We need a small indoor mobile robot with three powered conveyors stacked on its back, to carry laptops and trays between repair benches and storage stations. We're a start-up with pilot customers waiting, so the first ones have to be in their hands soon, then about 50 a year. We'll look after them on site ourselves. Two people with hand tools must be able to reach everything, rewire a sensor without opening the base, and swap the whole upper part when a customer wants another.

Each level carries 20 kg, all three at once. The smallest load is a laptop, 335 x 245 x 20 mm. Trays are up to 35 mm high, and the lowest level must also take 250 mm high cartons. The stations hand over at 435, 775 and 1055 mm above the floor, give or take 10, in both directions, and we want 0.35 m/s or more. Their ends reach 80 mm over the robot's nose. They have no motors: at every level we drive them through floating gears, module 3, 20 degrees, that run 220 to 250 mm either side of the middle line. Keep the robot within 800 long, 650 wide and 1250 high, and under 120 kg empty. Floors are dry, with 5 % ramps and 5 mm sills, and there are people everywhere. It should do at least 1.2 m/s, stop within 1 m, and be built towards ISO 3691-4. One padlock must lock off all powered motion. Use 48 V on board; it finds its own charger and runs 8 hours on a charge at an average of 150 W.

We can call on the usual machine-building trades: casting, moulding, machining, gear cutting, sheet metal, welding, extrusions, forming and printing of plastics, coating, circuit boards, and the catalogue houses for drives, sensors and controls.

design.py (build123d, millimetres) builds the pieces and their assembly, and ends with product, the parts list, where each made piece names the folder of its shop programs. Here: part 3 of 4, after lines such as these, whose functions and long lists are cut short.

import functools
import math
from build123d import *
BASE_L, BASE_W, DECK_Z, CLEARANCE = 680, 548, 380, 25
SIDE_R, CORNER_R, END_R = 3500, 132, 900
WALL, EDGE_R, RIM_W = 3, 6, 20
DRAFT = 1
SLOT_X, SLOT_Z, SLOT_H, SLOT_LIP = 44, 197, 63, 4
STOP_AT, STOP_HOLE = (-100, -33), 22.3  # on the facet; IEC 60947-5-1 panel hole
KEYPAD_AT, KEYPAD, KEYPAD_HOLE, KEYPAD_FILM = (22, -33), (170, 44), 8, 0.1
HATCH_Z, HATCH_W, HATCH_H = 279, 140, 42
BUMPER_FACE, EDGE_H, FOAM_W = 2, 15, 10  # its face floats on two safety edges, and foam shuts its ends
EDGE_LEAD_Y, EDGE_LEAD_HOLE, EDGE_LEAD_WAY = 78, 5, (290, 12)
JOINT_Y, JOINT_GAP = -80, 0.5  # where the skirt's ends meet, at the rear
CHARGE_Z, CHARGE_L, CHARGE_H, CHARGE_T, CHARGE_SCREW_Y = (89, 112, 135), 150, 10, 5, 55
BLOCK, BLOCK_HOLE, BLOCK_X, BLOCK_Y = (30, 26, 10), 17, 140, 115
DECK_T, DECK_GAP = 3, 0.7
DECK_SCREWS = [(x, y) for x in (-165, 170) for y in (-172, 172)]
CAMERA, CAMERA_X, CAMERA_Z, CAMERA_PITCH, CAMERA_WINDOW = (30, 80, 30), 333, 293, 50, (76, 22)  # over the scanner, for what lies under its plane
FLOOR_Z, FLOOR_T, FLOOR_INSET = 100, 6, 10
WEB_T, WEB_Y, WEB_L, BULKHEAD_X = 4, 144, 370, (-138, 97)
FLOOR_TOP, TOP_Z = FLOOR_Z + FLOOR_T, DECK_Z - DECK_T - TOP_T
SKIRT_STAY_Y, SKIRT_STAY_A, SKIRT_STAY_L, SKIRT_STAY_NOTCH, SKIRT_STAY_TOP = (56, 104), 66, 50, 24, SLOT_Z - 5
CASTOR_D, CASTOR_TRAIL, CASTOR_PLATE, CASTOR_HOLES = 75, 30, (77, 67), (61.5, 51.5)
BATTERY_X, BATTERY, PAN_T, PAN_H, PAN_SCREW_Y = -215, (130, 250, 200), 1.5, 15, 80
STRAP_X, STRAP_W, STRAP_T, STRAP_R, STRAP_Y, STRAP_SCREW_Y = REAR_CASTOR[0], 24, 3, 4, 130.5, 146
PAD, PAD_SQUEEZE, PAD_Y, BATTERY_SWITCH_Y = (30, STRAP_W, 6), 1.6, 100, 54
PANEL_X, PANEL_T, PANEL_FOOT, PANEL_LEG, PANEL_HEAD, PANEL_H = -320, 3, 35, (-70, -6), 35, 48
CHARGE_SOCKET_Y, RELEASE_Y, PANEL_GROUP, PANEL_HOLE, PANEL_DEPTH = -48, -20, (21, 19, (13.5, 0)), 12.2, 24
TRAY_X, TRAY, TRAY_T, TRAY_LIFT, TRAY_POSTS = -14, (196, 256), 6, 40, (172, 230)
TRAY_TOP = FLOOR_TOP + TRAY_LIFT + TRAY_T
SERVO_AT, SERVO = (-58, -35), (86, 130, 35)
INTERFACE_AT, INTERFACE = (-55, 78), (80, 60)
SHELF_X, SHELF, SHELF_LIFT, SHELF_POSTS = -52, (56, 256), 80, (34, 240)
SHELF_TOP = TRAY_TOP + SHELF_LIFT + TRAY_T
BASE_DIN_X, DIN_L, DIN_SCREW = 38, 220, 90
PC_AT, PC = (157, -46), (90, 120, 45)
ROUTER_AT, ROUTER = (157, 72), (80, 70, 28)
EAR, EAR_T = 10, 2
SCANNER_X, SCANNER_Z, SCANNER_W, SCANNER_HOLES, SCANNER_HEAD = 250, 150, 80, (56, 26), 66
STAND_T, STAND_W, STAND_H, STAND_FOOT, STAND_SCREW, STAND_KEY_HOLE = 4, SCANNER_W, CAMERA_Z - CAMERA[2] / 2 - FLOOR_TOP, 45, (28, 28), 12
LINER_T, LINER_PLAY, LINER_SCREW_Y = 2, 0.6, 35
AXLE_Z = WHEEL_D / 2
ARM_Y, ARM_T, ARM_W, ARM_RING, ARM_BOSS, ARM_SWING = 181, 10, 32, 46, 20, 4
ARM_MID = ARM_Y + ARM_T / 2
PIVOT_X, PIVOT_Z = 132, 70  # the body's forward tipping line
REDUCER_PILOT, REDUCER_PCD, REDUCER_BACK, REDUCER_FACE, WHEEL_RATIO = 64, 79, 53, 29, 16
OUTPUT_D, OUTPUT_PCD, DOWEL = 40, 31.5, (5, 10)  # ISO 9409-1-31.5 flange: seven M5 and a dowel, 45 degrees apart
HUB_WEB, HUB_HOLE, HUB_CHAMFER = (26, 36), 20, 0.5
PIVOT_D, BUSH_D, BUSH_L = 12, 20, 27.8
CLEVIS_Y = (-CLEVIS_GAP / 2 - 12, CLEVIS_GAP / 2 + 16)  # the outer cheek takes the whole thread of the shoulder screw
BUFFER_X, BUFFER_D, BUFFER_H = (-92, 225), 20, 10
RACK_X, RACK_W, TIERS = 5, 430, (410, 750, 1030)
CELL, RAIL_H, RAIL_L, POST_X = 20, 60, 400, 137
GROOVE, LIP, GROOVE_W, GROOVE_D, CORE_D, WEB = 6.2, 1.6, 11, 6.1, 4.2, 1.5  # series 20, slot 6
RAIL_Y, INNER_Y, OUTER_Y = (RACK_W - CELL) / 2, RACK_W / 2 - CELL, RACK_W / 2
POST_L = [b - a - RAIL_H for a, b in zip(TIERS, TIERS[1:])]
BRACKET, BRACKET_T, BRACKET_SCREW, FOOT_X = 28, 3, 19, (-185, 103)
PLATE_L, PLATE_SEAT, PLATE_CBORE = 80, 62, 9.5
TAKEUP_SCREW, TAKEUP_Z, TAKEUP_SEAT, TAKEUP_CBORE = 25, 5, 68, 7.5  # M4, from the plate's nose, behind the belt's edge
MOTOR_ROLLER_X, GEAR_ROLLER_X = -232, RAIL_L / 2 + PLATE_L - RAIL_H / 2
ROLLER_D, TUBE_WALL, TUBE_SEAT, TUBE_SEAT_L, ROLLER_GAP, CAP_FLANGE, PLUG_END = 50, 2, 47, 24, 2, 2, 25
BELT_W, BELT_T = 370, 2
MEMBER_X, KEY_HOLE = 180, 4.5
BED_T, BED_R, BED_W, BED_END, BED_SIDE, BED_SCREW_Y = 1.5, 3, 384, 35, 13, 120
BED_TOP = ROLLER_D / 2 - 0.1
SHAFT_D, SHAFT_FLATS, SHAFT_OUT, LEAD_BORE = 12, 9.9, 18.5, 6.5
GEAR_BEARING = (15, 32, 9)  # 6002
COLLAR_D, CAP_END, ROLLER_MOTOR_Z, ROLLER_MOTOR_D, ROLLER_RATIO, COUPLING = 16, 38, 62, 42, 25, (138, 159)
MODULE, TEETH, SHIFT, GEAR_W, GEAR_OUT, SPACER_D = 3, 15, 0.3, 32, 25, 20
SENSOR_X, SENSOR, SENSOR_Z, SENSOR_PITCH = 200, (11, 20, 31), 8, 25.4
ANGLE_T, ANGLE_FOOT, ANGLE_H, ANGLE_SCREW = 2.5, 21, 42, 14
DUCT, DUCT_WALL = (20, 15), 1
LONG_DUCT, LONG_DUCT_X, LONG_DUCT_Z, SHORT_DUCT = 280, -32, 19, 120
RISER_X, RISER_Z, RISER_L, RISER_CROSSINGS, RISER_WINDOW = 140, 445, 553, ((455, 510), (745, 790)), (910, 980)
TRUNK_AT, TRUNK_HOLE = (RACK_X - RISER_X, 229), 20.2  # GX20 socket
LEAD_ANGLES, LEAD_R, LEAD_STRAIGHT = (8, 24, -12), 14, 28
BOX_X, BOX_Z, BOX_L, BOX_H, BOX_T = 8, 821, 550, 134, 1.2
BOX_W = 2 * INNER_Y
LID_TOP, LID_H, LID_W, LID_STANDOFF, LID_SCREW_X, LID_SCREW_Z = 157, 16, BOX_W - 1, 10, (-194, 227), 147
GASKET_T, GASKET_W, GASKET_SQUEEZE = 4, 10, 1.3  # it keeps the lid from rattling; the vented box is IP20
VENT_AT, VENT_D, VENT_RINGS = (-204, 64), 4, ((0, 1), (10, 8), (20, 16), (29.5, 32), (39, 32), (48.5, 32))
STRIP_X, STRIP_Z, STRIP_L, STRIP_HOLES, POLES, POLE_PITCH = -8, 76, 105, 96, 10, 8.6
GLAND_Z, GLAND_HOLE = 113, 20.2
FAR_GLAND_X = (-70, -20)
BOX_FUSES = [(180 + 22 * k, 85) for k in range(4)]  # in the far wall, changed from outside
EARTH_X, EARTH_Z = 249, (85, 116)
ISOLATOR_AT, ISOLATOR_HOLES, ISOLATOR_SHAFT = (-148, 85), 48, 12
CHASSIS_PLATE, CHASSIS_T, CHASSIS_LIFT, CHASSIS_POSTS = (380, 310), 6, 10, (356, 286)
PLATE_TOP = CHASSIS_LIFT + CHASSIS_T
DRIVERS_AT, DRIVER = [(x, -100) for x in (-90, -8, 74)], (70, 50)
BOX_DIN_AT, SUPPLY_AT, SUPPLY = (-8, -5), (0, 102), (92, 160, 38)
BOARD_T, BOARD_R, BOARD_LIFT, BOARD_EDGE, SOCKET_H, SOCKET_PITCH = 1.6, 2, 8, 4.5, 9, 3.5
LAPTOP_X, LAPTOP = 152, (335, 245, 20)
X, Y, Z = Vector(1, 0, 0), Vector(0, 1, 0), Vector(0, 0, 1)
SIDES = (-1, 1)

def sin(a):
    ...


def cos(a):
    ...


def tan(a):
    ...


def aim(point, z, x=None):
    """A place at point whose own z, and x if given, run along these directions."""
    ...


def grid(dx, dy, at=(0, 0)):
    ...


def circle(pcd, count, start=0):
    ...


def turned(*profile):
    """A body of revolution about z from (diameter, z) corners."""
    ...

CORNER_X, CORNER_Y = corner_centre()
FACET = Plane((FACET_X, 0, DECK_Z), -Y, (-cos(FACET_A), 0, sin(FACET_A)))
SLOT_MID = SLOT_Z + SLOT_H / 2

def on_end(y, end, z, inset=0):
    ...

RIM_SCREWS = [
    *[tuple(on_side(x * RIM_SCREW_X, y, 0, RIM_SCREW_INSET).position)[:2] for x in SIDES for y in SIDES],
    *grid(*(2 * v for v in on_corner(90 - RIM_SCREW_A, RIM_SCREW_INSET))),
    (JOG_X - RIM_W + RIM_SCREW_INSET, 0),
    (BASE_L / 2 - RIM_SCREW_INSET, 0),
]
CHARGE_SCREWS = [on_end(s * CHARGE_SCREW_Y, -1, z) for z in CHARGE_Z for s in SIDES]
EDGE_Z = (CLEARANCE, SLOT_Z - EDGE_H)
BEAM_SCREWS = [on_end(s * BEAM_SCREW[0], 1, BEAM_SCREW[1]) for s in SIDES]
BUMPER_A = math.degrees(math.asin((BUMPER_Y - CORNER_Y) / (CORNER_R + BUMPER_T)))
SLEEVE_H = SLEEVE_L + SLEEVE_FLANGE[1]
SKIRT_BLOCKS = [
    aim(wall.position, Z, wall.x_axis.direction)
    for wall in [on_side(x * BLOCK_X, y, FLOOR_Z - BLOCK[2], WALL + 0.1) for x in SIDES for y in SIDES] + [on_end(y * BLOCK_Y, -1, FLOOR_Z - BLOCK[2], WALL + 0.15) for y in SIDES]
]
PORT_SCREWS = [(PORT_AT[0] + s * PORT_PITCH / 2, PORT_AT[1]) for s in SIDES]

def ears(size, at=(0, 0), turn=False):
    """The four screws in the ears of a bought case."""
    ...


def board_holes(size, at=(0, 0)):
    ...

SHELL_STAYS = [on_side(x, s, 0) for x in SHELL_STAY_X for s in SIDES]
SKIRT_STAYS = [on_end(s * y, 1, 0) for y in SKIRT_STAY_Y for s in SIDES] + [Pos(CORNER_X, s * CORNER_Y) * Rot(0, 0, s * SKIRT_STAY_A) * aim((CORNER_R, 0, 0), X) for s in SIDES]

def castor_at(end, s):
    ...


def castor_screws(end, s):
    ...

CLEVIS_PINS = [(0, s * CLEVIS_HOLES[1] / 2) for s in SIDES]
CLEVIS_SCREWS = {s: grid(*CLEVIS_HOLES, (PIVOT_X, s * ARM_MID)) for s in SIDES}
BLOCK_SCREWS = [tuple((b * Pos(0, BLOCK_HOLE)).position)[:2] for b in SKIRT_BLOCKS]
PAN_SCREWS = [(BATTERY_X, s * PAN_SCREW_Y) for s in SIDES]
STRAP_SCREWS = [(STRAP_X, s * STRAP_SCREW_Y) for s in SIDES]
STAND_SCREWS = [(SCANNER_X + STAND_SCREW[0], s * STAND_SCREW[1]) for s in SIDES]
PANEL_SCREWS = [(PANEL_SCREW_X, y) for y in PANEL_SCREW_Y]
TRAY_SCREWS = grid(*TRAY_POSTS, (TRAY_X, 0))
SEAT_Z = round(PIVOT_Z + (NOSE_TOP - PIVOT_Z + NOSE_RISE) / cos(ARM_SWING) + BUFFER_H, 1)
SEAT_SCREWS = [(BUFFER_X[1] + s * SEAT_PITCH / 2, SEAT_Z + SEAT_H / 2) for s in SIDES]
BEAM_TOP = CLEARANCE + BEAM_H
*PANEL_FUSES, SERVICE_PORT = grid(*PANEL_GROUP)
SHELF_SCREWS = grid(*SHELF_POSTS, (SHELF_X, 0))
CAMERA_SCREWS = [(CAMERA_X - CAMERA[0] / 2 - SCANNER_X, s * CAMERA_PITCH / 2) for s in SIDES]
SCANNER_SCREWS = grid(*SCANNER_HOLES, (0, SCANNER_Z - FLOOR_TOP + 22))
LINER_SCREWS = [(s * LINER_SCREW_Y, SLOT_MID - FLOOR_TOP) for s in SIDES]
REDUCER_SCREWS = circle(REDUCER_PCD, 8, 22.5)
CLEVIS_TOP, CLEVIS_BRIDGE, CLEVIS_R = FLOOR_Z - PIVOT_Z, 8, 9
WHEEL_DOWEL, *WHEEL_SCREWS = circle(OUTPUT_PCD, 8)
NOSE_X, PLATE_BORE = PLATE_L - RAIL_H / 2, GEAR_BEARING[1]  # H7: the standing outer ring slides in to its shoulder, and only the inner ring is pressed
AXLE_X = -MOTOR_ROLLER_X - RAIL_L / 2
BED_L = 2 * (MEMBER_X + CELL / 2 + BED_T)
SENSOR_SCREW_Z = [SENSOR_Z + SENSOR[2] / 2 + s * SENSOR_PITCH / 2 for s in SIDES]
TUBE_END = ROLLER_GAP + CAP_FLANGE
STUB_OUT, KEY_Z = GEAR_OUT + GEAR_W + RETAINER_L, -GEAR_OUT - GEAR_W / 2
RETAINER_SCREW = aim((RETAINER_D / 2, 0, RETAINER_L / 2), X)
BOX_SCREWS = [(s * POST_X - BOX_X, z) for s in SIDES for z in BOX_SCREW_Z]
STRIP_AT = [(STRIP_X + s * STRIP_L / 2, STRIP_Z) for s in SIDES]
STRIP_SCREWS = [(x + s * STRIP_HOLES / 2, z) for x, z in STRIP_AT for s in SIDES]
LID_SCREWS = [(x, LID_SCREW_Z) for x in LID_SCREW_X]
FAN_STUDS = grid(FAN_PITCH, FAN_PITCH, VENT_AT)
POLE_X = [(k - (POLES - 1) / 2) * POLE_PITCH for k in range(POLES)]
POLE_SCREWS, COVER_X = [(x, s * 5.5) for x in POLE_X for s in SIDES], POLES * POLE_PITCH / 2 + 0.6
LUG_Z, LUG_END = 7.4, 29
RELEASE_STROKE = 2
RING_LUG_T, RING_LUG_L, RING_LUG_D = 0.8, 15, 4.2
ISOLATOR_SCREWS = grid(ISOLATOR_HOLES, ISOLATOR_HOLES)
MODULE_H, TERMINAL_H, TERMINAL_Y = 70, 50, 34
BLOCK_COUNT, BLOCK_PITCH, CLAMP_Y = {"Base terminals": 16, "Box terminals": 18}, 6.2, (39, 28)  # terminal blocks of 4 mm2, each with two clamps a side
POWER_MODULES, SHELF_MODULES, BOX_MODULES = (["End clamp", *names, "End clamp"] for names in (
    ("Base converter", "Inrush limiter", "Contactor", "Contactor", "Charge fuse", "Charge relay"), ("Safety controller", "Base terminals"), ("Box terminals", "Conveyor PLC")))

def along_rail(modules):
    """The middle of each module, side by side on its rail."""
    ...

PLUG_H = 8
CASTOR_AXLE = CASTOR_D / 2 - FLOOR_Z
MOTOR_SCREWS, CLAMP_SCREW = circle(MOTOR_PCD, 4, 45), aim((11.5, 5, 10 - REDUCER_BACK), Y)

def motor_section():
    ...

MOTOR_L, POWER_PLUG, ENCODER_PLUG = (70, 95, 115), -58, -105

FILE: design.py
def make_motor_encoder():
    with BuildPart() as encoder:
        with BuildSketch(Plane.XY.offset(-MOTOR_L[1])):
            add(motor_section())
        extrude(amount=MOTOR_L[1] - MOTOR_L[2])
        with Locations((0, 0, -MOTOR_L[1])):
            Hole(20, 14)
        with Locations((0, 36, ENCODER_PLUG)):
            Box(24, 12, 14)
    return encoder.part


def make_motor_rotor():
    """Shaft, magnets and the encoder's disc."""
    return turned((0, 30), (14, 30), (14, -14.1), (30, -14.1), (30, -61.9), (14, -61.9), (14, -101), (36, -101), (36, -102), (0, -102))


def make_pivot_screw():
    with BuildPart() as screw:
        add(turned((0, -56), (10, -56), (10, -40), (PIVOT_D - 0.04, -40), (PIVOT_D - 0.04, 0), (18, 0), (18, 9), (0, 9)))
        with BuildSketch(Plane.XY.offset(9)):
            RegularPolygon(3, 6, major_radius=False)
        extrude(amount=-5, mode=Mode.SUBTRACT)
    return screw.part


def make_buffer():
    return turned((0, -6), (6, -6), (6, 0), (BUFFER_D, 0), (BUFFER_D, BUFFER_H), (0, BUFFER_H))


def make_laptop():
    with BuildPart() as laptop:
        for low, high, inset in ((0, 13, 0), (13, 14, 2), (14, LAPTOP[2], 0)):
            with BuildSketch(Plane.XY.offset(low)):
                RectangleRounded(LAPTOP[0] - 2 * inset, LAPTOP[1] - 2 * inset, 12 - inset)
            extrude(amount=high - low)
        chamfer(laptop.edges().group_by(Axis.Z)[0], 6)
        fillet(laptop.edges().group_by(Axis.Z)[-1], 2)
    return laptop.part


def make_fan_stud():
    return turned((0, 0), (4, 0), (4, 29.5), (3.1, 30), (0, 30))


# ---------------------------------------------------------------- where everything sits, and the order of assembly
AT, BODIES, JOINS, JOINTS, COUPLES, DRIVES, STOPS, WHEELS = {}, {"base": []}, [], [], [], [], [], []


def xyz(v):
    return [round(c, 3) for c in Vector(v)]


def new(name, *places, on=None):
    """More copies of a piece, on the moving body named; gives their names."""
    known = AT.setdefault(name, [])
    copies = [f"{name}-{len(known) + k + 1}" for k in range(len(places))]
    known += places
    if on:
        BODIES.setdefault(on, []).extend(copies)
    return copies


def put(copies, way=None, travel=0, then=None):
    if then:
        return [{"put": copies, "path": [xyz(Vector(way) * travel), xyz(then)]}]
    return [{"put": copies, "from": xyz(way), "travel": travel} if travel else {"put": copies}]


def group(name, steps, way=None, travel=0, then=None):
    return [{"group": name, "steps": steps}, *put([f"@{name}"], way, travel, then)]


def fit(name, places, travel=0, on=None, then=None):
    """Copies that go in along their own z, a step for each direction; then is their way on out of a closed room."""
    ways, travel = {}, travel or int(name.split("x")[-1]) + 4
    for place, copy in zip(places, new(name, *places, on=on)):
        ways.setdefault(tuple(xyz(place.z_axis.direction)), []).append(copy)
    return [step for way, copies in ways.items() for step in put(copies, way, travel, then)]


def level(points, z, way=Z, frame=Location()):
    return [frame * aim((x, y, z), way, X) for x, y in points]


def join(how, copies, *others):
    JOINS.extend([copy, other, how] for copy in copies for other in others)


def hinge(name, on, place, axis, **more):
    JOINTS.append({"name": name, "type": "hinge", "on": on, "moves": name, "at": xyz(place.position), "axis": xyz(axis), **more})


def slot_nuts(screws, under, slot):
    """The nuts for these screws, which pass a wall of that thickness into a groove that runs along slot."""
    return new("Slot nut", *[aim((s * Pos(0, 0, -under - LIP)).position, s.z_axis.direction, slot) for s in screws])


def bearing(name, place, inner_on=None, outer_on=None):
    return new(f"{name} inner ring", place, on=inner_on) + new(f"{name} outer ring", place, on=outer_on)


HAND = {-1: "right", 1: "left"}


def edgewise(wall):
    """The place of an upright plate that stands square to the skin."""
    out = wall.z_axis.direction
    return aim(wall.position, out.cross(Z), out) * Pos(0, 0, -WEB_T / 2)


def castor_steps(end, s, carrier=None):
    """A castor under the floor, or under the pad of the moving body named."""
    name, top = f"{'front' if end > 0 else 'rear'} {HAND[s]}", Pos(*castor_at(end, s), FLOOR_Z)
    axle = top * aim((-CASTOR_TRAIL, 0, CASTOR_AXLE), Y)
    wheel = new("Castor wheel", axle, on=f"{name} castor")
    steps = put(new("Castor plate", top, on=carrier) + new("Castor fork", top, on=f"{name} swivel") + wheel, -Z, 20)
    hinge(f"{name} swivel", carrier or "base", top, Z)
    hinge(f"{name} castor", f"{name} swivel", axle, Y)
    WHEELS.append([f"{name} castor", *wheel])
    return steps + fit("Cap screw M8x16", level(castor_screws(end, s), FLOOR_Z - 2.5, -Z), 28, carrier, X * end * 170)


def chassis_steps():
    floor, top = new("Floor plate", Pos(0, 0, FLOOR_Z)), new("Top frame", Pos(0, 0, TOP_Z))
    sides = new("Side frame", *[aim((0, s * WEB_Y + WEB_T / 2, 0), -Y, X) for s in SIDES])
    bulkheads = new("Bulkhead", *[aim((x - WEB_T / 2, 0, 0), X, Y) for x in BULKHEAD_X])
    posts, gussets = new("Shell stay", *map(edgewise, SHELL_STAYS)), new("Skirt stay", *map(edgewise, SKIRT_STAYS))
    nuts = new("Weld nut", *level([p for s in SIDES for p in castor_screws(-1, s)], FLOOR_TOP))
    join("weld", sides + bulkheads + posts, *floor, *top)
    join("weld", sides, *bulkheads)
    join("weld", nuts + gussets, *floor)
    beam = new("Bumper beam", Pos())
    join("weld", beam, *gussets)
    steps = put(floor) + put(nuts, Z, 10)
    for gusset, wall in zip(gussets, SKIRT_STAYS):
        steps += put([gusset], wall.z_axis.direction, SKIRT_STAY_L)
    steps += put(beam, -Z, BEAM_TOP) + put(sides + posts, Z, 20) + put(bulkheads, Z, 290) + put(top, Z, 20)
    grommet = new("Grommet", Pos(EDGE_LEAD_WAY[0], EDGE_LEAD_Y, FLOOR_Z))
    join("snap", grommet, *floor)
    return steps + put(grommet, -Z, 15) + castor_steps(-1, -1) + castor_steps(-1, 1)

def travel_drive_steps(s):
    arm_body, wheel_body, rotor_body = (f"{HAND[s]} {part}" for part in ("arm", "wheel", "motor"))
    turn, out = Rot(0, 0, 90 - 90 * s), s * Y
    pivot, face = Pos(PIVOT_X, s * ARM_MID, PIVOT_Z), aim((0, s * ARM_Y, AXLE_Z), out, -s * X)
    flange = face * Pos(0, 0, -REDUCER_BACK) * Rot(0, 0, -90 * s)  # the plugs face the rear, under the floor
    arm = new("Drive arm", aim((0, s * ARM_MID + ARM_T / 2, AXLE_Z), -Y, X), on=arm_body)
    pad, nuts = new("Castor pad", Pos(*castor_at(1, s), FLOOR_Z) * turn, on=arm_body), new("Weld nut", *level(castor_screws(1, s), FLOOR_TOP), on=arm_body)
    bush = new("Pivot bush", aim(pivot.position, Y), on=arm_body)
    sun, carrier = new("Reducer input", face, on=rotor_body), new("Reducer output", face, on=wheel_body)
    dowel = new("Diamond pin", face * aim((*WHEEL_DOWEL, REDUCER_FACE + DOWEL[1] / 2), -Z, X), on=wheel_body)  # relieved toward the hub's pilot
    stator, rotor = new("Motor stator", flange, on=arm_body), new("Motor rotor", flange, on=rotor_body)
    hub, tyre = new("Wheel hub", face, on=wheel_body), new("Tyre", face, on=wheel_body)
    unit = put(pad) + put(nuts, Z, 10) + put(arm, Z, 20) + put(bush, -Y, 25) + castor_steps(1, s, arm_body)
    unit += put(new("Reducer housing", face, on=arm_body) + sun + carrier, -out, 35)
    unit += fit("Cap screw M4x12", level(REDUCER_SCREWS, -4, -Z, face), on=arm_body)
    unit += put(stator + rotor + new("Motor brake", flange, on=arm_body) + new("Motor encoder", flange, on=arm_body), -out, 35)
    unit += fit("Cap screw M4x14", level(MOTOR_SCREWS, -6, -Z, flange), on=arm_body)
    unit += fit("Cap screw M4x12", [face * CLAMP_SCREW], 45, rotor_body)
    unit += group(wheel_body, put(hub) + put(dowel, -out, 25) + put(tyre, out, 45), out, 25)
    unit += fit("Cap screw M5x14", level(WHEEL_SCREWS, HUB_WEB[1], Z, face), on=wheel_body)
    join("weld", arm + nuts, *pad)
    join("press", bush, *arm)
    join("press", dowel, *hub)
    join("glue", tyre, *hub)
    join("clamp", rotor, *sun)

    tail, nose = (aim((x, s * ARM_MID, z), -Z, X) for x, z in zip(BUFFER_X, (FLOOR_Z, SEAT_Z)))
    steps = fit("Buffer", [tail], 10) + group(f"{HAND[s]} seat", put(new("Buffer seat", Pos(nose.position) * turn)) + fit("Buffer", [nose], 10), -X, 90, out * 130)
    steps += fit("Cap screw M6x16", [aim((x, s * (WEB_Y - WEB_T / 2), z), -out) for x, z in SEAT_SCREWS], 28, then=Z * 260)
    inboard, outboard = (pivot * turn * aim((x, y, CLEVIS_TOP - DOWEL[1] / 2), Z, Y) for x, y in CLEVIS_PINS)
    clevis, pins = new("Clevis", pivot * turn), new("Dowel", inboard) + new("Diamond pin", outboard)  # relieved toward the dowel
    join("press", pins, *clevis)
    steps += group(f"{HAND[s]} clevis", put(clevis) + put(pins, Z, 15), -Z, 20) + fit("Cap screw M5x16", level(CLEVIS_SCREWS[s], FLOOR_TOP), 24, then=out * 120)
    steps += group(f"{HAND[s]} drive", unit, -Z, 160)
    steps += fit("Pivot screw", [pivot * aim((0, s * CLEVIS_Y[0], 0), -out)], 60)  # from the middle, so that the skirt can stay on

    hinge(arm_body, "base", pivot, Y, range=[-ARM_SWING, ARM_SWING], holds_by="load")
    hinge(wheel_body, arm_body, face * Pos(0, 0, REDUCER_FACE / 2), Y)
    hinge(rotor_body, arm_body, flange, Y)
    STOPS.extend({"joint": arm_body, "at": a, "between": [*arm, f"Buffer-{s + 2 + k}"]} for k, a in enumerate((ARM_SWING, -ARM_SWING)))
    COUPLES.append({"follows": rotor_body, "drive": wheel_body, "ratio": WHEEL_RATIO, "between": sun + carrier, "unit": True})
    DRIVES.append({"joint": wheel_body, "by": stator + rotor, "rated": 9, "peak": 20, "speed": 1068, "brake": True})
    WHEELS.append([wheel_body, *tyre])
    return steps


def board_steps(name, size, centres, z, frame=Location()):
    points = [p for at in centres for p in board_holes(size, at)]
    steps = fit("Board pillar", level(points, z, Z, frame), 10) + fit(name, level(centres, z + BOARD_LIFT, Z, frame), 20)
    return steps + fit("Cap screw M3x6", level(points, z + BOARD_LIFT + BOARD_T, Z, frame))


def case_steps(name, size, place, screw, travel=60):
    return fit(name, [place], travel) + fit(screw, level(ears(size), EAR_T, Z, place), travel)


def din_steps(place, modules):
    rail = new("DIN rail", place)
    steps = put(rail, Z, 20) + fit("Button screw M4x6", level([(s * DIN_SCREW, 0) for s in SIDES], 1, Z, place))
    clipped = [copy for name, x in zip(modules, along_rail(modules)) for copy in new(name, place * Pos(x, 0))]
    join("snap", clipped, *rail)
    return steps + put(clipped, Z, 20)


BASE_DIN = Pos(BASE_DIN_X, 0, TRAY_TOP) * Rot(0, 0, 90)
SHELF_DIN = Pos(SHELF_X, 0, SHELF_TOP) * Rot(0, 0, 90)
BATTERY_AT = Pos(BATTERY_X, 0, FLOOR_TOP + PAN_T)
HOLDER_NUT = 2.5


def on_panel(*points):
    return [aim((PANEL_X, y, HATCH_Z + z), -X, Y) for y, z in points]


def panel_nuts(places, t, **way):
    return fit("Holder nut", [p * aim((0, 0, -t), -Z, X) for p in places], PANEL_DEPTH + 2, **way)


def service_panel_steps():
    socket, switch = on_panel((CHARGE_SOCKET_Y, 0), (RELEASE_Y, 0))
    steps = put(new("Service panel", Pos(PANEL_X, 0, FLOOR_TOP)))
    steps += put(new("Charge socket", socket * Pos(0, 0, -PANEL_T)), X, 20) + fit("Socket nut", [socket], 15)
    for name, points in (("Fuse holder", PANEL_FUSES), ("Service port", [SERVICE_PORT])):
        steps += fit(name, on_panel(*points), 30) + panel_nuts(on_panel(*points), PANEL_T)
    release = new("Release switch", switch) + new("Release button", switch, on="brake release")
    steps += put(release, -X, 30) + panel_nuts([switch], PANEL_T)
    JOINTS.append({"name": "brake release", "type": "slide", "on": "base", "moves": "brake release", "at": xyz(switch.position), "axis": xyz(X), "range": [0, RELEASE_STROKE], "holds_by": "hand"})
    return group("service panel", steps, -X, 70) + fit("Cap screw M4x10", level(PANEL_SCREWS, FLOOR_Z, -Z))


def equipment_steps():
    foot = Pos(SCANNER_X, 0, FLOOR_TOP)
    stand = put(new("Scanner stand", foot)) + put(new("Obstacle camera", Pos(CAMERA_X, 0, CAMERA_Z)), Z, 20) + fit("Cap screw M4x10", level(CAMERA_SCREWS, STAND_H - STAND_T, -Z, foot))
    steps = group("scanner stand", stand, X, 110) + fit("Cap screw M5x10", level(STAND_SCREWS, FLOOR_TOP + STAND_T))
    scanner = Pos(SCANNER_X, 0, SCANNER_Z)
    steps += put(new("Scanner", scanner) + new("Scanner window", scanner * Pos(SCANNER_W / 2, 0)), X, 130)
    steps += fit("Cap screw M4x10", [aim((SCANNER_X - STAND_T, y, FLOOR_TOP + z), -X) for y, z in SCANNER_SCREWS])
    for name, size, at in (("Computer", PC, PC_AT), ("Radio router", ROUTER, ROUTER_AT)):
        steps += case_steps(name, size, Pos(*at, FLOOR_TOP), "Cap screw M4x8", 290)
    tray = put(new("Electronics tray", Pos(0, 0, TRAY_TOP - TRAY_T)))
    tray += case_steps("Servo driver", SERVO, Pos(*SERVO_AT, TRAY_TOP), "Cap screw M4x8")
    tray += board_steps("Interface board", INTERFACE, [INTERFACE_AT], TRAY_TOP) + din_steps(BASE_DIN, POWER_MODULES)
    tray += fit("Shelf pillar", level(SHELF_SCREWS, TRAY_TOP), 12) + put(new("Terminal shelf", Pos(0, 0, SHELF_TOP - TRAY_T)), Z, 20)
    tray += fit("Cap screw M4x12", level(SHELF_SCREWS, SHELF_TOP)) + din_steps(SHELF_DIN, SHELF_MODULES)
    steps += fit("Tray pillar", level(TRAY_SCREWS, FLOOR_TOP), 12) + group("electronics", tray, Z, 240) + fit("Cap screw M4x12", level(TRAY_SCREWS, TRAY_TOP))
    steps += put(new("Battery pan", Pos(BATTERY_X, 0, FLOOR_TOP)), Z, 290) + fit("Button screw M5x8", level(PAN_SCREWS, FLOOR_TOP + PAN_T))
    across_it = Pos(STRAP_X, 0, FLOOR_TOP) * Rot(0, 0, 90)
    strap, pads = new("Battery strap", across_it), new("Strap pad", *[across_it * Pos(s * PAD_Y, 0, PAN_T + BATTERY[2]) for s in SIDES])
    join("glue", pads, *strap)
    steps += service_panel_steps() + put(new("Battery", BATTERY_AT), Z, 290) + group("strap", put(pads) + put(strap, Z, 220), Z, 290)
    return steps + fit("Cap screw M5x8", level(STRAP_SCREWS, FLOOR_TOP + STRAP_T))


STOP = Location(FACET) * Pos(*STOP_AT)
STOP_STROKE = 5
M3_NUT, DECK_SOCKET = 2.4, Pos(*TRUNK_AT, DECK_Z - DECK_T)
SLEEVE_BACKS = [p * aim((0, 0, -SLEEVE_H), -Z, X) for p in CHARGE_SCREWS]
CHARGE_LUGS = SLEEVE_BACKS[1::2]


def bumper_steps(skirt):
    ends = [Pos(CORNER_X, s * CORNER_Y) * Rot(0, 0, s * (BUMPER_A - math.degrees(FOAM_W / 2 / CORNER_R))) * aim((CORNER_R, 0, 0), X, Y) for s in SIDES]
    edges, foams, face = new("Safety edge", *[Pos(0, 0, z) for z in EDGE_Z]), new("Bumper foam", *ends), new("Bumper", Pos())
    join("glue", edges + foams, *skirt, *face)
    return put(edges, X, 30) + put(foams, X, 30) + put(face, X, 30)


def cover_steps():
    skirt, shell = new("Skirt", Pos()), new("Shell", Pos())
    blocks, splice = new("Skirt block", *SKIRT_BLOCKS), new("Skirt splice", on_end(JOINT_Y, -1, 0, 2 * WALL + 0.13))
    lower = put(skirt) + put(splice, X, 20) + bumper_steps(skirt) + put(blocks, -Z, 80)
    join("glue", splice + blocks, *skirt)
    for s in SIDES:
        diffuser, tape = (new(f"{HAND[s].title()} {part}", Pos()) for part in ("diffuser", "light tape"))
        lower += put(diffuser, Z, 20) + put(tape, -s * Y, 20)
        join("glue", diffuser, *skirt, *tape)
    lower += put(new("Charging strip", *[Pos(0, 0, z) for z in CHARGE_Z]), -X, 20)
    for place in CHARGE_SCREWS:
        lower += put(new("Contact sleeve", place * Pos(0, 0, -SLEEVE_H)), -place.z_axis.direction, 10)
    lower += fit("Sunk screw M3x14", [p * Pos(0, 0, CHARGE_T) for p in CHARGE_SCREWS]) + fit("Ring lug", CHARGE_LUGS, 8)
    lower += fit("Nut M3", SLEEVE_BACKS[::2] + [p * Pos(0, 0, RING_LUG_T) for p in CHARGE_LUGS], 8)
    steps = group("skirt", lower, -Z, 260) + fit("Cap screw M5x16", level(BLOCK_SCREWS, FLOOR_Z - BLOCK[2], -Z))
    brow = new("Facet brow", Pos())
    join("glue", brow, *shell)
    steps += fit("Button screw M4x8", BEAM_SCREWS, 25) + group("shell", put(shell) + put(brow, Z, 20), Z, 230) + fit("Sunk screw M3x8", level(RIM_SCREWS, DECK_Z))
    for s in SIDES:
        steps += put(new("Slot liner", Pos(0, 0, SLOT_MID) * Rot(90 - 90 * s, 0, 0)), s * Y, 280)
    steps += fit("Button screw M4x6", [aim((SCANNER_X + LINER_T, y, FLOOR_TOP + z), X) for y, z in LINER_SCREWS])
    hatch, keypad = new("Hatch", Pos((HATCH_Z - SLOT_Z) * tan(DRAFT) - BASE_L / 2, 0, HATCH_Z) * Rot(0, DRAFT, 0)), new("Keypad", Location(FACET) * Pos(*KEYPAD_AT, KEYPAD_FILM))
    steps += put(hatch, -X, 20) + put(keypad, FACET.z_dir, 10)
    steps += put(new("Stop body", STOP) + new("Stop head", STOP, on="stop button"), FACET.z_dir, 20)
    steps += [{"put": new("Stop contacts", STOP), "path": [xyz(-FACET.z_dir * 11), [35, 0, 10], [0, 0, 80]]}]
    join("snap", hatch, *shell)
    join("glue", keypad, *shell)
    JOINTS.append({"name": "stop button", "type": "slide", "on": "base", "moves": "stop button", "at": xyz(STOP.position), "axis": xyz(-FACET.z_dir), "range": [0, STOP_STROKE], "holds_by": ["Stop head-1", "Stop body-1"]})
    deck = put(new("Deck", Pos(0, 0, DECK_Z - DECK_T))) + put(new("Deck socket", DECK_SOCKET), -Z, 20) + fit("Socket nut", [DECK_SOCKET * Pos(0, 0, DECK_T)], 15)
    steps += group("deck", deck, Z, 20) + put(new("Port cover", Pos(0, 0, DECK_Z - DECK_T)), Z, 20)
    return steps + fit("Sunk screw M3x8", level(DECK_SCREWS + PORT_SCREWS, DECK_Z))


TIER_NAMES = ("lower", "middle", "upper")


def roller_end(tier, x, s):
    """A roller's axis at an end plate's inner face, with z pointing into the roller."""
    return tier * aim((x, s * INNER_Y, 0), -s * Y, X)


def motor_roller(tier, name):
    """The parts of one bought motor roller; its shell and its hollow axle come first."""
    body, rotor_body = f"{name} motor roller", f"{name} roller rotor"
    near, far = (roller_end(tier, MOTOR_ROLLER_X, s) for s in SIDES)
    motor = near * Pos(0, 0, ROLLER_MOTOR_Z)
    stator, rotor, output = new("Roller stator", motor), new("Roller rotor", motor, on=rotor_body), new("Roller output", motor, on=body)
    hinge(body, "base", near * Pos(0, 0, INNER_Y), Y)
    hinge(rotor_body, "base", motor * Pos(0, 0, 55), Y)
    COUPLES.append({"follows": rotor_body, "drive": body, "ratio": ROLLER_RATIO, "between": rotor + output, "unit": True})
    DRIVES.append({"joint": body, "by": stator + rotor, "rated": 2.4, "peak": 3.5, "speed": 960, "brake": False})
    return new("Roller shell", near, on=body) + new("Motor axle", near) + new("Stub axle", far) + stator + rotor + new("Roller gearbox", motor) + output


def gear_roller_steps(tier, body):
    ends = [roller_end(tier, GEAR_ROLLER_X, s) for s in SIDES]
    tube = new("Roller tube", ends[0] * Pos(0, 0, TUBE_END), on=body)
    hubs, stubs = new("Roller hub", *ends, on=body), new("Gear stub", *ends, on=body)
    steps, gears = put(tube), []
    for s, end, hub, stub in zip(SIDES, ends, hubs, stubs):
        steps += put([hub], s * Y, 30) + put([stub], s * Y, 30)
        join("press", [hub], *tube, stub)
        collar = end * aim((0, 0, -GEAR_OUT - GEAR_W), -Z, X)
        gears += fit("Gear spacer", [end * aim((0, 0, -GEAR_BEARING[2]), -Z, X)], 70, body)
        gears += put(new("Key", end * Pos(0, 0, KEY_Z), on=body), X, 10)
        gears += fit("Spur gear", [end * aim((0, 0, -GEAR_OUT), -Z, X)], 70, body) + fit("Retainer", [collar], 20, body)
        gears += fit("Set screw M5x5", [collar * RETAINER_SCREW], on=body)
    hinge(body, "base", ends[0] * Pos(0, 0, INNER_Y), Y)
    return steps, gears, tube, stubs


def bracket_screws(place, x=BRACKET_SCREW, z=BRACKET_SCREW):
    """The screws in a corner bracket's x leg and z leg."""
    return place * Pos(x, 0, BRACKET_T), place * aim((BRACKET_T, 0, z), X)


def post_brackets(storey, upper):
    """The brackets at the foot or the head of a storey's posts: (post's end of the rack, side of the post)."""
    inner, outer = [(-1, 1), (1, -1)], [(-1, -1), (1, 1)]
    corners = ((inner, [*inner, outer[0]]), (inner, outer))[storey][upper]
    z = TIERS[storey + upper] + (RAIL_H / 2) * (1 - 2 * upper)
    return {s: [aim((RACK_X + end * POST_X + way * RAIL_H / 2, s * RAIL_Y, z), Z * (1 - 2 * upper), way * X) for end, way in corners] for s in SIDES}


FEET = {s: [aim((RACK_X + x, s * OUTER_Y, DECK_Z), Z, s * Y) for x in FOOT_X] for s in SIDES}


def sensor_place(tier, end, s):
    return tier * Pos(end * SENSOR_X, s * RAIL_Y, RAIL_H / 2 + SENSOR_Z) * Rot(0, 0, 90 + 90 * s)


def rail_with_nuts(k, s, sensor_screws):
    """A rail, and the nuts that are slid into its grooves before its ends are closed."""
    steps = put(new("Rail", Pos(RACK_X, s * RAIL_Y, TIERS[k]) * Rot(0 if k else 180, 0, 0)))  # the lowest takes its posts' screws from below
    brackets = (post_brackets(k, 0)[s] if k < 2 else []) + (post_brackets(k - 1, 1)[s] if k else [])
    screws = [bracket_screws(b)[0] for b in brackets] + ([] if k else [bracket_screws(b, z=CELL / 2)[1] for b in FEET[s]])
    nuts = sorted([(p, BRACKET_T) for p in screws] + [(p, ANGLE_T) for p in sensor_screws], key=lambda n: abs(n[0].position.X - RACK_X))
    for screw, under in nuts:
        steps += put(slot_nuts([screw], under, X), X * math.copysign(1, screw.position.X), RAIL_L / 3)
    return steps


def conveyor_steps(k):
    name, tier = TIER_NAMES[k], Pos(RACK_X, 0, TIERS[k])
    angles = {(end, s): tier * Pos(end * (SENSOR_X - SENSOR[0] / 2), s * RAIL_Y, RAIL_H / 2) * Rot(0, 0, 90 - 90 * end) for end in SIDES for s in SIDES}
    angle_screws = {key: place * Pos(-ANGLE_SCREW, 0, ANGLE_T) for key, place in angles.items()}
    near_rail, steps = (rail_with_nuts(k, s, [angle_screws[end, s] for end in SIDES]) for s in SIDES)
    bed_screws = {end: [tier * aim((end * BED_L / 2, s * BED_SCREW_Y, 0), end * X) for s in SIDES] for end in SIDES}
    for end in SIDES:
        member = put(new("Cross member", tier * aim((end * MEMBER_X, 0, 0), Y, X)))
        for s, screw in zip(SIDES, bed_screws[end]):
            member += put(slot_nuts([screw], BED_T, Y), s * Y, 90)
        member += fit("Button screw M5x12", [tier * aim((end * MEMBER_X, s * (INNER_Y + LIP), 0), s * Y) for s in SIDES])
        steps += group(f"{name} member {end + 2}", member, end * X, 40)
    steps += put(new("Slider bed", tier * aim((0, 0, BED_TOP), -Z, X)), Z, 50) + fit("Button screw M5x6", bed_screws[-1] + bed_screws[1])

    driving_tube, motor_axle, *_ = roller = motor_roller(tier, name)
    gear_roller, gears, driven_tube, stubs = gear_roller_steps(tier, f"{name} gear roller")
    plates = {}
    for s, stub in zip(SIDES, stubs):
        rear, front = (tier * aim((end * RAIL_L / 2, s * INNER_Y, 0), s * Y, end * X) for end in SIDES)
        take_up = put(new("Rear plate", rear)) + put(new("Take-up block", rear * Pos(AXLE_X, 0)), -s * Y, 15)
        take_up += fit(f"Cap screw M4x{TAKEUP_SCREW}", [rear * aim((TAKEUP_SEAT, 0, TAKEUP_Z), X)], 42)
        plates[s] = group(f"{name} {HAND[s]} rear plate", take_up, s * Y, 30)
        housing, rings = new("Front plate", front), bearing("Gear bearing", front * Pos(NOSE_X, 0), inner_on=f"{name} gear roller")
        plates[s] += group(f"{name} {HAND[s]} front plate", put(housing) + put(rings, -s * Y, 15), s * Y, 80)
        plates[s] += fit("Cap screw M5x70", [p * aim((PLATE_SEAT, y * CELL, CELL / 2), X) for p in (rear, front) for y in SIDES])
        join("press", rings[:1], stub)
    belt = new("Belt", tier)
    steps += plates[1] + put(belt, -Y, 400) + group(f"{name} near rail", near_rail, X, RAIL_L)
    steps += put(roller, -Y, 430) + group(f"{name} gear roller", gear_roller, -Y, 490) + plates[-1] + gears
    guard = new("Lead guard", tier * aim((MOTOR_ROLLER_X, -INNER_Y - SHAFT_OUT, 0), -Y, (cos(LEAD_ANGLES[k]), 0, sin(LEAD_ANGLES[k]))))
    steps += put(guard, -Y, 15)
    join("glue", guard, motor_axle)
    for (end, s), angle in angles.items():
        sensor = put(new("Sensor bracket", angle)) + put(new("Receiver" if s < 0 else "Emitter", sensor_place(tier, end, s)), end * X, 10)
        sensor += fit("Button screw M3x12", [angle * aim((-ANGLE_T, 0, z), -X) for z in SENSOR_SCREW_Z])
        steps += group(f"{name} {HAND[s]} sensor {end + 2}", sensor, Z, 20)
    COUPLES.append({"follows": f"{name} gear roller", "drive": f"{name} motor roller", "between": [*driven_tube, driving_tube], "belt": belt[0]})
    return group(f"{name} conveyor", steps + fit("Button screw M5x8", list(angle_screws.values())), Z, 60)


BOX = Pos(RACK_X + BOX_X, 0, BOX_Z)
BOX_DIN = BOX * Pos(*BOX_DIN_AT, PLATE_TOP)
ISOLATOR = BOX * aim((-BOX_L / 2, *ISOLATOR_AT), -X, Y)
STRIPS = [BOX * aim((x, -BOX_W / 2, z), -Y, X) for x, z in STRIP_AT]
GLANDS = [(STRIP_X, -1), *[(x, 1) for x in FAR_GLAND_X]]


def on_wall(points, s, inside=False, lift=0):
    """Places on a long wall of the box, with z pointing away from the sheet."""
    y, way = (BOX_W / 2 - BOX_T - lift, -s * Y) if inside else (BOX_W / 2 + lift, s * Y)
    return [BOX * aim((x, s * y, z), way, X) for x, z in points]


def box_steps():
    body, walls = new("Box body", BOX), new("Rear wall", BOX * Pos(-BOX_L / 2, 0)) + new("Front wall", BOX * Pos(BOX_L / 2, 0) * Rot(0, 0, 180))
    floor_posts = new("Standoff", *level(grid(*CHASSIS_POSTS), 0, Z, BOX))
    studs = new("Fan stud", *on_wall(FAN_STUDS, 1, True, -BOX_T))
    steps = put(body) + put(floor_posts, -Z, 15) + put(studs, Y, 35)
    for s in SIDES:
        neck_posts = new("Standoff", *[BOX * aim((x, s * (LID_W / 2 - BOX_T - LID_STANDOFF), z), s * Y) for x, z in LID_SCREWS])
        steps += put(neck_posts, -s * Y, 15)
        join("press", neck_posts, *body)
    steps += put(walls[:1], -X, 20) + put(walls[1:], X, 20)
    join("weld", walls, *body)
    join("press", floor_posts + studs, *body)

    steps += put(new("Isolator plate", ISOLATOR) + new("Isolator knob", ISOLATOR, on="isolator") + new("Isolator slider", ISOLATOR, on="isolator"), -X, 20) + put(new("Isolator body", ISOLATOR), X, 20)
    steps += fit("Cap screw M4x12", level(ISOLATOR_SCREWS, -BOX_T - 6, -Z, ISOLATOR), 60, then=Z * 110)
    hinge("isolator", "base", ISOLATOR, -X, range=[0, 90], holds_by=["Isolator knob-1", "Isolator plate-1"])
    fan = on_wall([VENT_AT], 1, True)
    steps += put(new("Fan frame", *fan) + new("Fan rotor", *fan), -Y, 35) + fit("Nut M4", on_wall(FAN_STUDS, 1, True, 25), 8)
    for x, s in GLANDS:
        steps += fit("Gland", on_wall([(x, GLAND_Z)], s, True), 25, then=Z * 70) + fit("Gland nut", on_wall([(x, GLAND_Z)], s), 10)
    steps += fit("Fuse holder", on_wall(BOX_FUSES, 1), 30) + panel_nuts(on_wall(BOX_FUSES, 1), BOX_T, then=Z * 90)
    steps += fit("Earth bar", on_wall([(EARTH_X, sum(EARTH_Z) / 2)], -1, True), 15, then=Z * 90) + fit("Button screw M4x8", on_wall([(EARTH_X, z) for z in EARTH_Z], -1))
    steps += [step for copy in new("Terminal strip", *STRIPS) for step in put([copy], -Y, 10)]
    steps += fit("Cap screw M4x12", on_wall(STRIP_SCREWS, -1, lift=7)) + fit("Nut M4", on_wall(STRIP_SCREWS, -1, True), 20, then=Z * 90)
    steps += put(new("Wire lug", *[place * Pos(x, 0) * Rot(0, 0, 90 - 90 * way) for place in STRIPS for way in SIDES for x in POLE_X]), -Y, 20)
    steps += fit("Pan screw M3x6", [screw for place in STRIPS for screw in level(POLE_SCREWS, 7.8, Z, place)], 20)

    panel = put(new("Mounting plate", BOX * Pos(0, 0, CHASSIS_LIFT))) + din_steps(BOX_DIN, BOX_MODULES)
    panel += case_steps("Roller supply", SUPPLY, BOX * Pos(*SUPPLY_AT, PLATE_TOP) * Rot(0, 0, 90), "Cap screw M4x8")
    panel += board_steps("Roller driver", DRIVER, DRIVERS_AT, PLATE_TOP, BOX)
    steps += group("panel", panel, Z, 150) + fit("Cap screw M4x12", level(grid(*CHASSIS_POSTS), PLATE_TOP, Z, BOX))
    for k, (x, y) in enumerate(POSTS):  # the posts are screwed on here, and come down with the box
        screws = on_wall([p for p in BOX_SCREWS if p[0] * x > 0], math.copysign(1, y), True)
        post_with_nuts = put(new("Upper post", *level([(x, y)], TIERS[1] + RAIL_H / 2)))
        for screw in screws:
            post_with_nuts += put(slot_nuts([screw], BOX_T, Z), Z, POST_L[1])
        steps += group(f"upper post {k + 1}", post_with_nuts, Y * y, 30) + fit("Button screw M5x6", screws, 20, then=Z * 130)

    lid, gasket = new("Lid", BOX * aim((0, 0, LID_TOP), -Z, X)), new("Lid gasket", BOX * Pos(0, 0, LID_TOP - BOX_T - GASKET_T))
    join("glue", gasket, *lid)
    steps += group("lid", put(lid) + put(gasket, -Z, 20), Z, 60)
    steps += fit("Button screw M4x8", [p for s in SIDES for p in on_wall(LID_SCREWS, s, lift=(LID_W - BOX_W) / 2)])
    return group("control box", steps, Z, 60)


def bracket_steps(storey, upper):
    steps = []
    for s, places in post_brackets(storey, upper).items():
        steps += put(new("Corner bracket", *places), s * Y, 25)
        steps += fit("Cap screw M5x8", [screw for place in places for screw in bracket_screws(place)], 22, then=s * Y * 40)
    return steps


POSTS = grid(2 * POST_X, 2 * RAIL_Y, (RACK_X, 0))


def tie_steps(k, way):
    """The screws that go through a tier's rails into the posts; way is the side of their heads."""
    return fit("Button screw M5x12", level(POSTS, TIERS[k] - way * (RAIL_H / 2 - LIP), way * Z), 75)


def storey_steps(k):
    steps = box_steps() if k else put(new("Lower post", *level(POSTS, TIERS[0] + RAIL_H / 2)), Z, 20) + tie_steps(0, -1)
    foot, head = ([bracket_screws(b)[1] for places in post_brackets(k, upper).values() for b in places] for upper in (0, 1))
    steps += put(slot_nuts(foot, BRACKET_T, Z), Z, POST_L[k]) + bracket_steps(k, 0) + put(slot_nuts(head, BRACKET_T, Z), Z, 30)
    return steps + conveyor_steps(k + 1) + tie_steps(k + 1, 1) + bracket_steps(k, 1)


def feet_steps():
    steps = []
    for s, places in FEET.items():
        steps += put(new("Corner bracket", *places), s * Y, 20)
        steps += fit("Cap screw M5x8", [bracket_screws(p, z=CELL / 2)[1] for p in places]) + fit("Cap screw M5x12", [bracket_screws(p)[0] for p in places])
    return steps


DUCT_Y = OUTER_Y + DUCT[1] / 2
RAIL_CLIPS, POST_CLIPS = (106.5, 127), ((-CELL, 981), (-CELL, 825), (CELL, 842))


def rack_side(s):
    """The far side's trunking is the near side's, turned half round."""
    return Pos(RACK_X, 0) * Rot(0, 0, 90 + 90 * s)


def duct_steps():
    steps = []
    for s in SIDES:
        ducts = new("Long duct", *[rack_side(s) * aim((LONG_DUCT_X - LONG_DUCT / 2, -DUCT_Y, z + LONG_DUCT_Z), X, Z) for z in TIERS[:2]])
        ducts += new("Short duct", rack_side(s) * aim((-SHORT_DUCT / 2, -DUCT_Y, TIERS[2]), X, Z))
        riser = new("Riser duct", rack_side(s) * Pos(RISER_X, -DUCT_Y, RISER_Z))
        for k, copy in enumerate(ducts):
            join("glue", [copy], f"Rail-{2 * k + (3 + s) // 2}")
        join("glue", riser, *[f"{post} post-{(5 - s) // 2}" for post in ("Lower", "Upper")])
        steps += put(ducts + riser, s * Y, 20)
    return steps


def clip_steps():
    """What is clipped on once the leads are laid."""
    covers = new("Terminal cover", *STRIPS)
    on_rail = new("Slot clip", *[aim((RACK_X + x, -OUTER_Y, TIERS[2]), -Y, X) for x in RAIL_CLIPS])
    on_post = new("Slot clip", *[aim((RACK_X - POST_X + x, -OUTER_Y, z), -Y, Z) for x, z in POST_CLIPS])
    join("snap", on_rail, "Rail-5")
    join("snap", on_post, "Upper post-1")
    JOINS.extend([cover, f"Terminal strip-{k + 1}", "snap"] for k, cover in enumerate(covers))
    return put(on_rail + on_post + covers, -Y, 20)


def all_steps():
    steps = chassis_steps() + travel_drive_steps(-1) + travel_drive_steps(1) + equipment_steps() + cover_steps()
    steps += group("rack", conveyor_steps(0) + storey_steps(0) + storey_steps(1) + duct_steps(), Z, 60)
    steps += feet_steps() + put(new("Trunk plug", DECK_SOCKET), Z, 15) + clip_steps()
    laptop = Pos(LAPTOP_X, 0, TIERS[0] + ROLLER_D / 2 + BELT_T)
    JOINTS.append({"name": "load", "type": "slide", "on": "base", "moves": "load", "at": xyz(laptop.position), "axis": xyz(X), "range": [-LOAD_RUN, 0], "loose": True})
    return steps + put(new("Laptop", laptop, on="load"), X, 320)


LOAD_RUN = 240


# ---------------------------------------------------------------- wiring
def cable(d, colour, *corners, r=30, first=None, end_on="base"):
    """Straight runs from corner to corner, rounded as widely as r and the runs allow."""
    corners = [Vector(c) for c in corners]
    runs = [b - a for a, b in zip(corners, corners[1:])]
    ways = [run.normalized() for run in runs]
    wanted = [0, *[(r if k else first or r) * tan(a.get_angle(b) / 2) for k, (a, b) in enumerate(zip(ways, ways[1:]))], 0]
    room = [min(1, run.length / (a + b + 1e-9)) for run, a, b in zip(runs, wanted, wanted[1:])]
    points = [(corners[0], ways[0])]
    for k in range(1, len(runs)):
        cut = wanted[k] * min(room[k - 1], room[k])
        points += [(corners[k] - ways[k - 1] * cut, ways[k - 1]), (corners[k] + ways[k] * cut, ways[k])]
    points.append((corners[-1], ways[-1]))
    through = [["base", xyz(p), xyz(way)] for (p, way), (q, _) in zip(points, points[1:]) if (p - q).length > 0.5]
    return {"d": d, "finish": f"{colour} rubber", "through": [*through, [end_on, xyz(corners[-1]), xyz(ways[-1])]]}


def spots(frame, *points):
    return [(frame * Pos(p)).position for p in points]


ROLLER_LEAD, SENSOR_LEAD, CORE, BOX_WIRE, TRUNK = 4.5, 3.5, 1.3, 1.8, 8

SENSOR_SUPPLY = (0, 2)  # the poles that all receivers share: 24 V and 0 V
POLE_AT = [BOX_X + x + p for x, _ in STRIP_AT for p in POLE_X]
LUG_Y, LUG_LOW, LUG_HIGH = -BOX_W / 2 - LUG_Z, BOX_Z + STRIP_Z - LUG_END, BOX_Z + STRIP_Z + LUG_END
IN_ROW, OUT_ROW = -OUTER_Y - 3.6, -OUTER_Y - 10.5  # the two layers of leads in the trunking
DUCT_IN, DUCT_OUT = LONG_DUCT_X - LONG_DUCT / 2, LONG_DUCT_X + LONG_DUCT / 2


def from_sensor(k, end):
    """The first corners of a near sensor's lead, in the rack's frame."""
    z = TIERS[k] + RAIL_H / 2 + SENSOR_Z + 4
    return [(end * SENSOR_X, -RAIL_Y - SENSOR[1] / 2, z), (end * SENSOR_X, -OUTER_Y - 10, z - 4)]


def sensor_to_window(k, end):
    """The lead of a lower or middle sensor as far as the riser's window."""
    z, column = TIERS[k], RISER_X + end * (2 + 4 * k)
    out = RISER_WINDOW[0] + 30 + 2.5 * (column - RISER_X + 6)
    if end < 0:
        way = [(DUCT_IN - 11, IN_ROW, z + 23), (DUCT_OUT, IN_ROW, z + 23)]
        way += [(column, IN_ROW, z + 23)] if k else [(DUCT_OUT + 12, IN_ROW, z + 23), (DUCT_OUT + 12, IN_ROW, z + 62), (column, IN_ROW, z + 84)]
    elif k:
        way = [(224, OUT_ROW, z + 16), (214, OUT_ROW, z - 18), (180, IN_ROW, z - 18), (column, IN_ROW, z + 22)]
    else:
        way = [(202, OUT_ROW, z + 12), (178, IN_ROW, z + 18), (164, IN_ROW, z + 58), (column, IN_ROW, z + 76)]
    return [*from_sensor(k, end), *way, (column, IN_ROW, out)], out


def to_lug(pole, drop, y):
    """The last corners of a lead that hangs in a loop and rises into a lower lug."""
    x = POLE_AT[pole]
    return [(x + 2 * drop, y, LUG_LOW - drop), (x, LUG_Y, LUG_LOW - drop), (x, LUG_Y, LUG_LOW)]


def cores(pole, others):
    """The further cores of the lead on that pole."""
    x = POLE_AT[pole]
    loops = [(POLE_AT[p], LUG_LOW - 5 - 2 * min(abs(p - pole), 3)) for p in others]
    return [cable(CORE, "black", *spots(rack_side(-1), (x, LUG_Y, LUG_LOW), (x, LUG_Y, z), (to, LUG_Y, z), (to, LUG_Y, LUG_LOW)), r=7) for to, z in loops]


def rack_cables():
    near, far, top = rack_side(-1), rack_side(1), TIERS[2]
    leads = []
    for k, angle in enumerate(LEAD_ANGLES):
        z, y, pole = TIERS[k], -INNER_Y - SHAFT_OUT - LEAD_R, 13 - 4 * k
        reach = LEAD_R + LEAD_STRAIGHT + 8
        way = [(MOTOR_ROLLER_X, ROLLER_MOTOR_Z - INNER_Y, z), (MOTOR_ROLLER_X, y, z), (MOTOR_ROLLER_X + reach * cos(angle), y, z + reach * sin(angle))]
        if k == 0:
            way += [(DUCT_IN + 2, OUT_ROW, z + 15), (DUCT_OUT + 14, OUT_ROW, z + 15), (DUCT_OUT + 14, OUT_ROW, z + 58), (RISER_X + 4, OUT_ROW, z + 80)]
            way += [(RISER_X + 4, OUT_ROW, 958), (102, OUT_ROW, 958), (92, OUT_ROW - 6, 885)]
        elif k == 1:
            way += [(DUCT_IN + 12, OUT_ROW, z + 17), (RISER_X - 4, OUT_ROW, z + 17), (RISER_X - 4, OUT_ROW, 930), (88, OUT_ROW + 6, 930)]
        else:
            way += [(-135, -DUCT_Y + 3, z - 8), (-85, OUT_ROW, z + 3), (70, OUT_ROW, z + 3), (122, OUT_ROW - 9, 985), (126, OUT_ROW - 9, 905), (60, OUT_ROW - 9, LUG_LOW - 12)]
        leads += [cable(ROLLER_LEAD, "black", *spots(near, *way, *to_lug(pole, 16, OUT_ROW + 5)), r=LEAD_R if k < 2 else 45, first=LEAD_R), *cores(pole, (pole - 1, pole + 1, pole + 2))]
    gland = Vector(RACK_X + BOX_X + FAR_GLAND_X[1], BOX_W / 2, BOX_Z + GLAND_Z)
    seats = iter(circle(9, 6))

    def into_box(*way):
        """An emitter's lead from the far side through its gland to the terminals."""
        u, v = next(seats)
        seat, end = gland + Vector(u, 0, v), box_clamp("24 V", 1)
        return cable(SENSOR_LEAD, "black", *spots(far, *way), seat + Y * (24 + v), seat - Y * 60, (end.X, end.Y, seat.Z), end, r=14)

    for n, (k, end) in enumerate(((1, -1), (0, -1), (0, 1), (1, 1))):
        way, out = sensor_to_window(k, end)
        pole = 19 - n
        loop = [(112 - 4 * n, IN_ROW - 1, out), (104 - 4 * n, OUT_ROW + 3, LUG_LOW + 40), (POLE_AT[pole] + 6, OUT_ROW - 1, LUG_LOW - 12 - 2 * n)]
        leads += [cable(SENSOR_LEAD, "black", *spots(near, *way, *loop, *to_lug(pole, 12 + 2 * n, 0)[1:]), r=14), into_box(*way, (60, IN_ROW, out))]
        leads += cores(pole, SENSOR_SUPPLY)
    groove = -OUTER_Y + 3.6
    rear, front = -POST_X - CELL, -POST_X + CELL
    down_the_post = [(-185, IN_ROW - 2, top + 20), (-146, OUT_ROW, top + 14), (-146, OUT_ROW, top - 28), (rear, groove, top - 62), (rear, groove, 812), (rear, IN_ROW, 795), (front, IN_ROW, 795), (front, groove, 820), (front, groove, 856), (front, IN_ROW, 888), (-95, IN_ROW, 888)]
    leads += [cable(SENSOR_LEAD, "black", *spots(near, *from_sensor(2, -1), *down_the_post, (-95, IN_ROW - 4, LUG_LOW - 12), *to_lug(1, 12, 0)[1:]), r=20), *cores(1, SENSOR_SUPPLY)]
    along_the_rail = [(170, IN_ROW - 2, top), (145, groove, top), (92, groove, top), (66, IN_ROW, top - 3)]
    leads += [cable(SENSOR_LEAD, "black", *spots(near, *from_sensor(2, 1), *along_the_rail, (-75, IN_ROW, top - 3), (-90, IN_ROW, 965), (-72, IN_ROW - 2, 900), (-86, IN_ROW, LUG_LOW - 14), *to_lug(3, 14, 0)[1:]), r=25), *cores(3, SENSOR_SUPPLY)]
    for end in SIDES:
        leads.append(into_box(*from_sensor(2, end), (end * 170, IN_ROW - 2, top - 3 * end), (-end * 78, IN_ROW, top - 3 * end), (-end * 78, IN_ROW, 975)))
    return leads


def on_module(rail, modules, name, nth=0):
    return rail * Pos(along_rail(modules)[modules.index(name) + nth], 0, TERMINAL_H)


def module_terminal(rail, modules, name, row, shift=0, nth=0):
    return (on_module(rail, modules, name, nth) * Pos(shift, row * TERMINAL_Y)).position


def clamps(place, blocks):
    """Gives out the clamps of a terminal row one by one; blocks says how many are bridged for each potential."""
    free, first = {}, (1 - sum(blocks.values())) / 2
    for potential, count in blocks.items():
        for row in SIDES:
            free[potential, row] = spots(place, *[((first + k) * BLOCK_PITCH, row * y) for y in CLAMP_Y for k in range(count)])
        first += count
    return lambda potential, row: free[potential, row].pop(0)


base_clamp = clamps(on_module(SHELF_DIN, SHELF_MODULES, "Base terminals"), {"24 V": 3, "bus": 2, "on-off": 1, "0 V": 5, "48 V": 2, "48 V switched": 1, "48 V trunk": 1, "earth": 1})
COIL_LOOPS = [(f"coil {k} up", f"coil {k} down") for k in (1, 2)]  # each contactor's coil is fed by way of the isolator
box_clamp = clamps(on_module(BOX_DIN, BOX_MODULES, "Box terminals"), {
    "earth": 1, "48 V trunk": 1, "24 V trunk": 1, **{core: 1 for loop in COIL_LOOPS for core in loop}, "0 V": 4, "24 V": 4, "24 V rollers": 1, "bus": 2})


def plug(place, size, shift):
    """A point on the row of plugs of a bought case."""
    return (place * Pos(-size[0] / 4, shift, size[2] + PLUG_H)).position


def jumper(d, colour, a, b, z, *via):
    """A wire that rises from a terminal to the height z, and comes down on another."""
    return cable(d, colour, a, (a.X, a.Y, z), *[(*p, z) for p in via], (b.X, b.Y, z), b, r=5 * d)
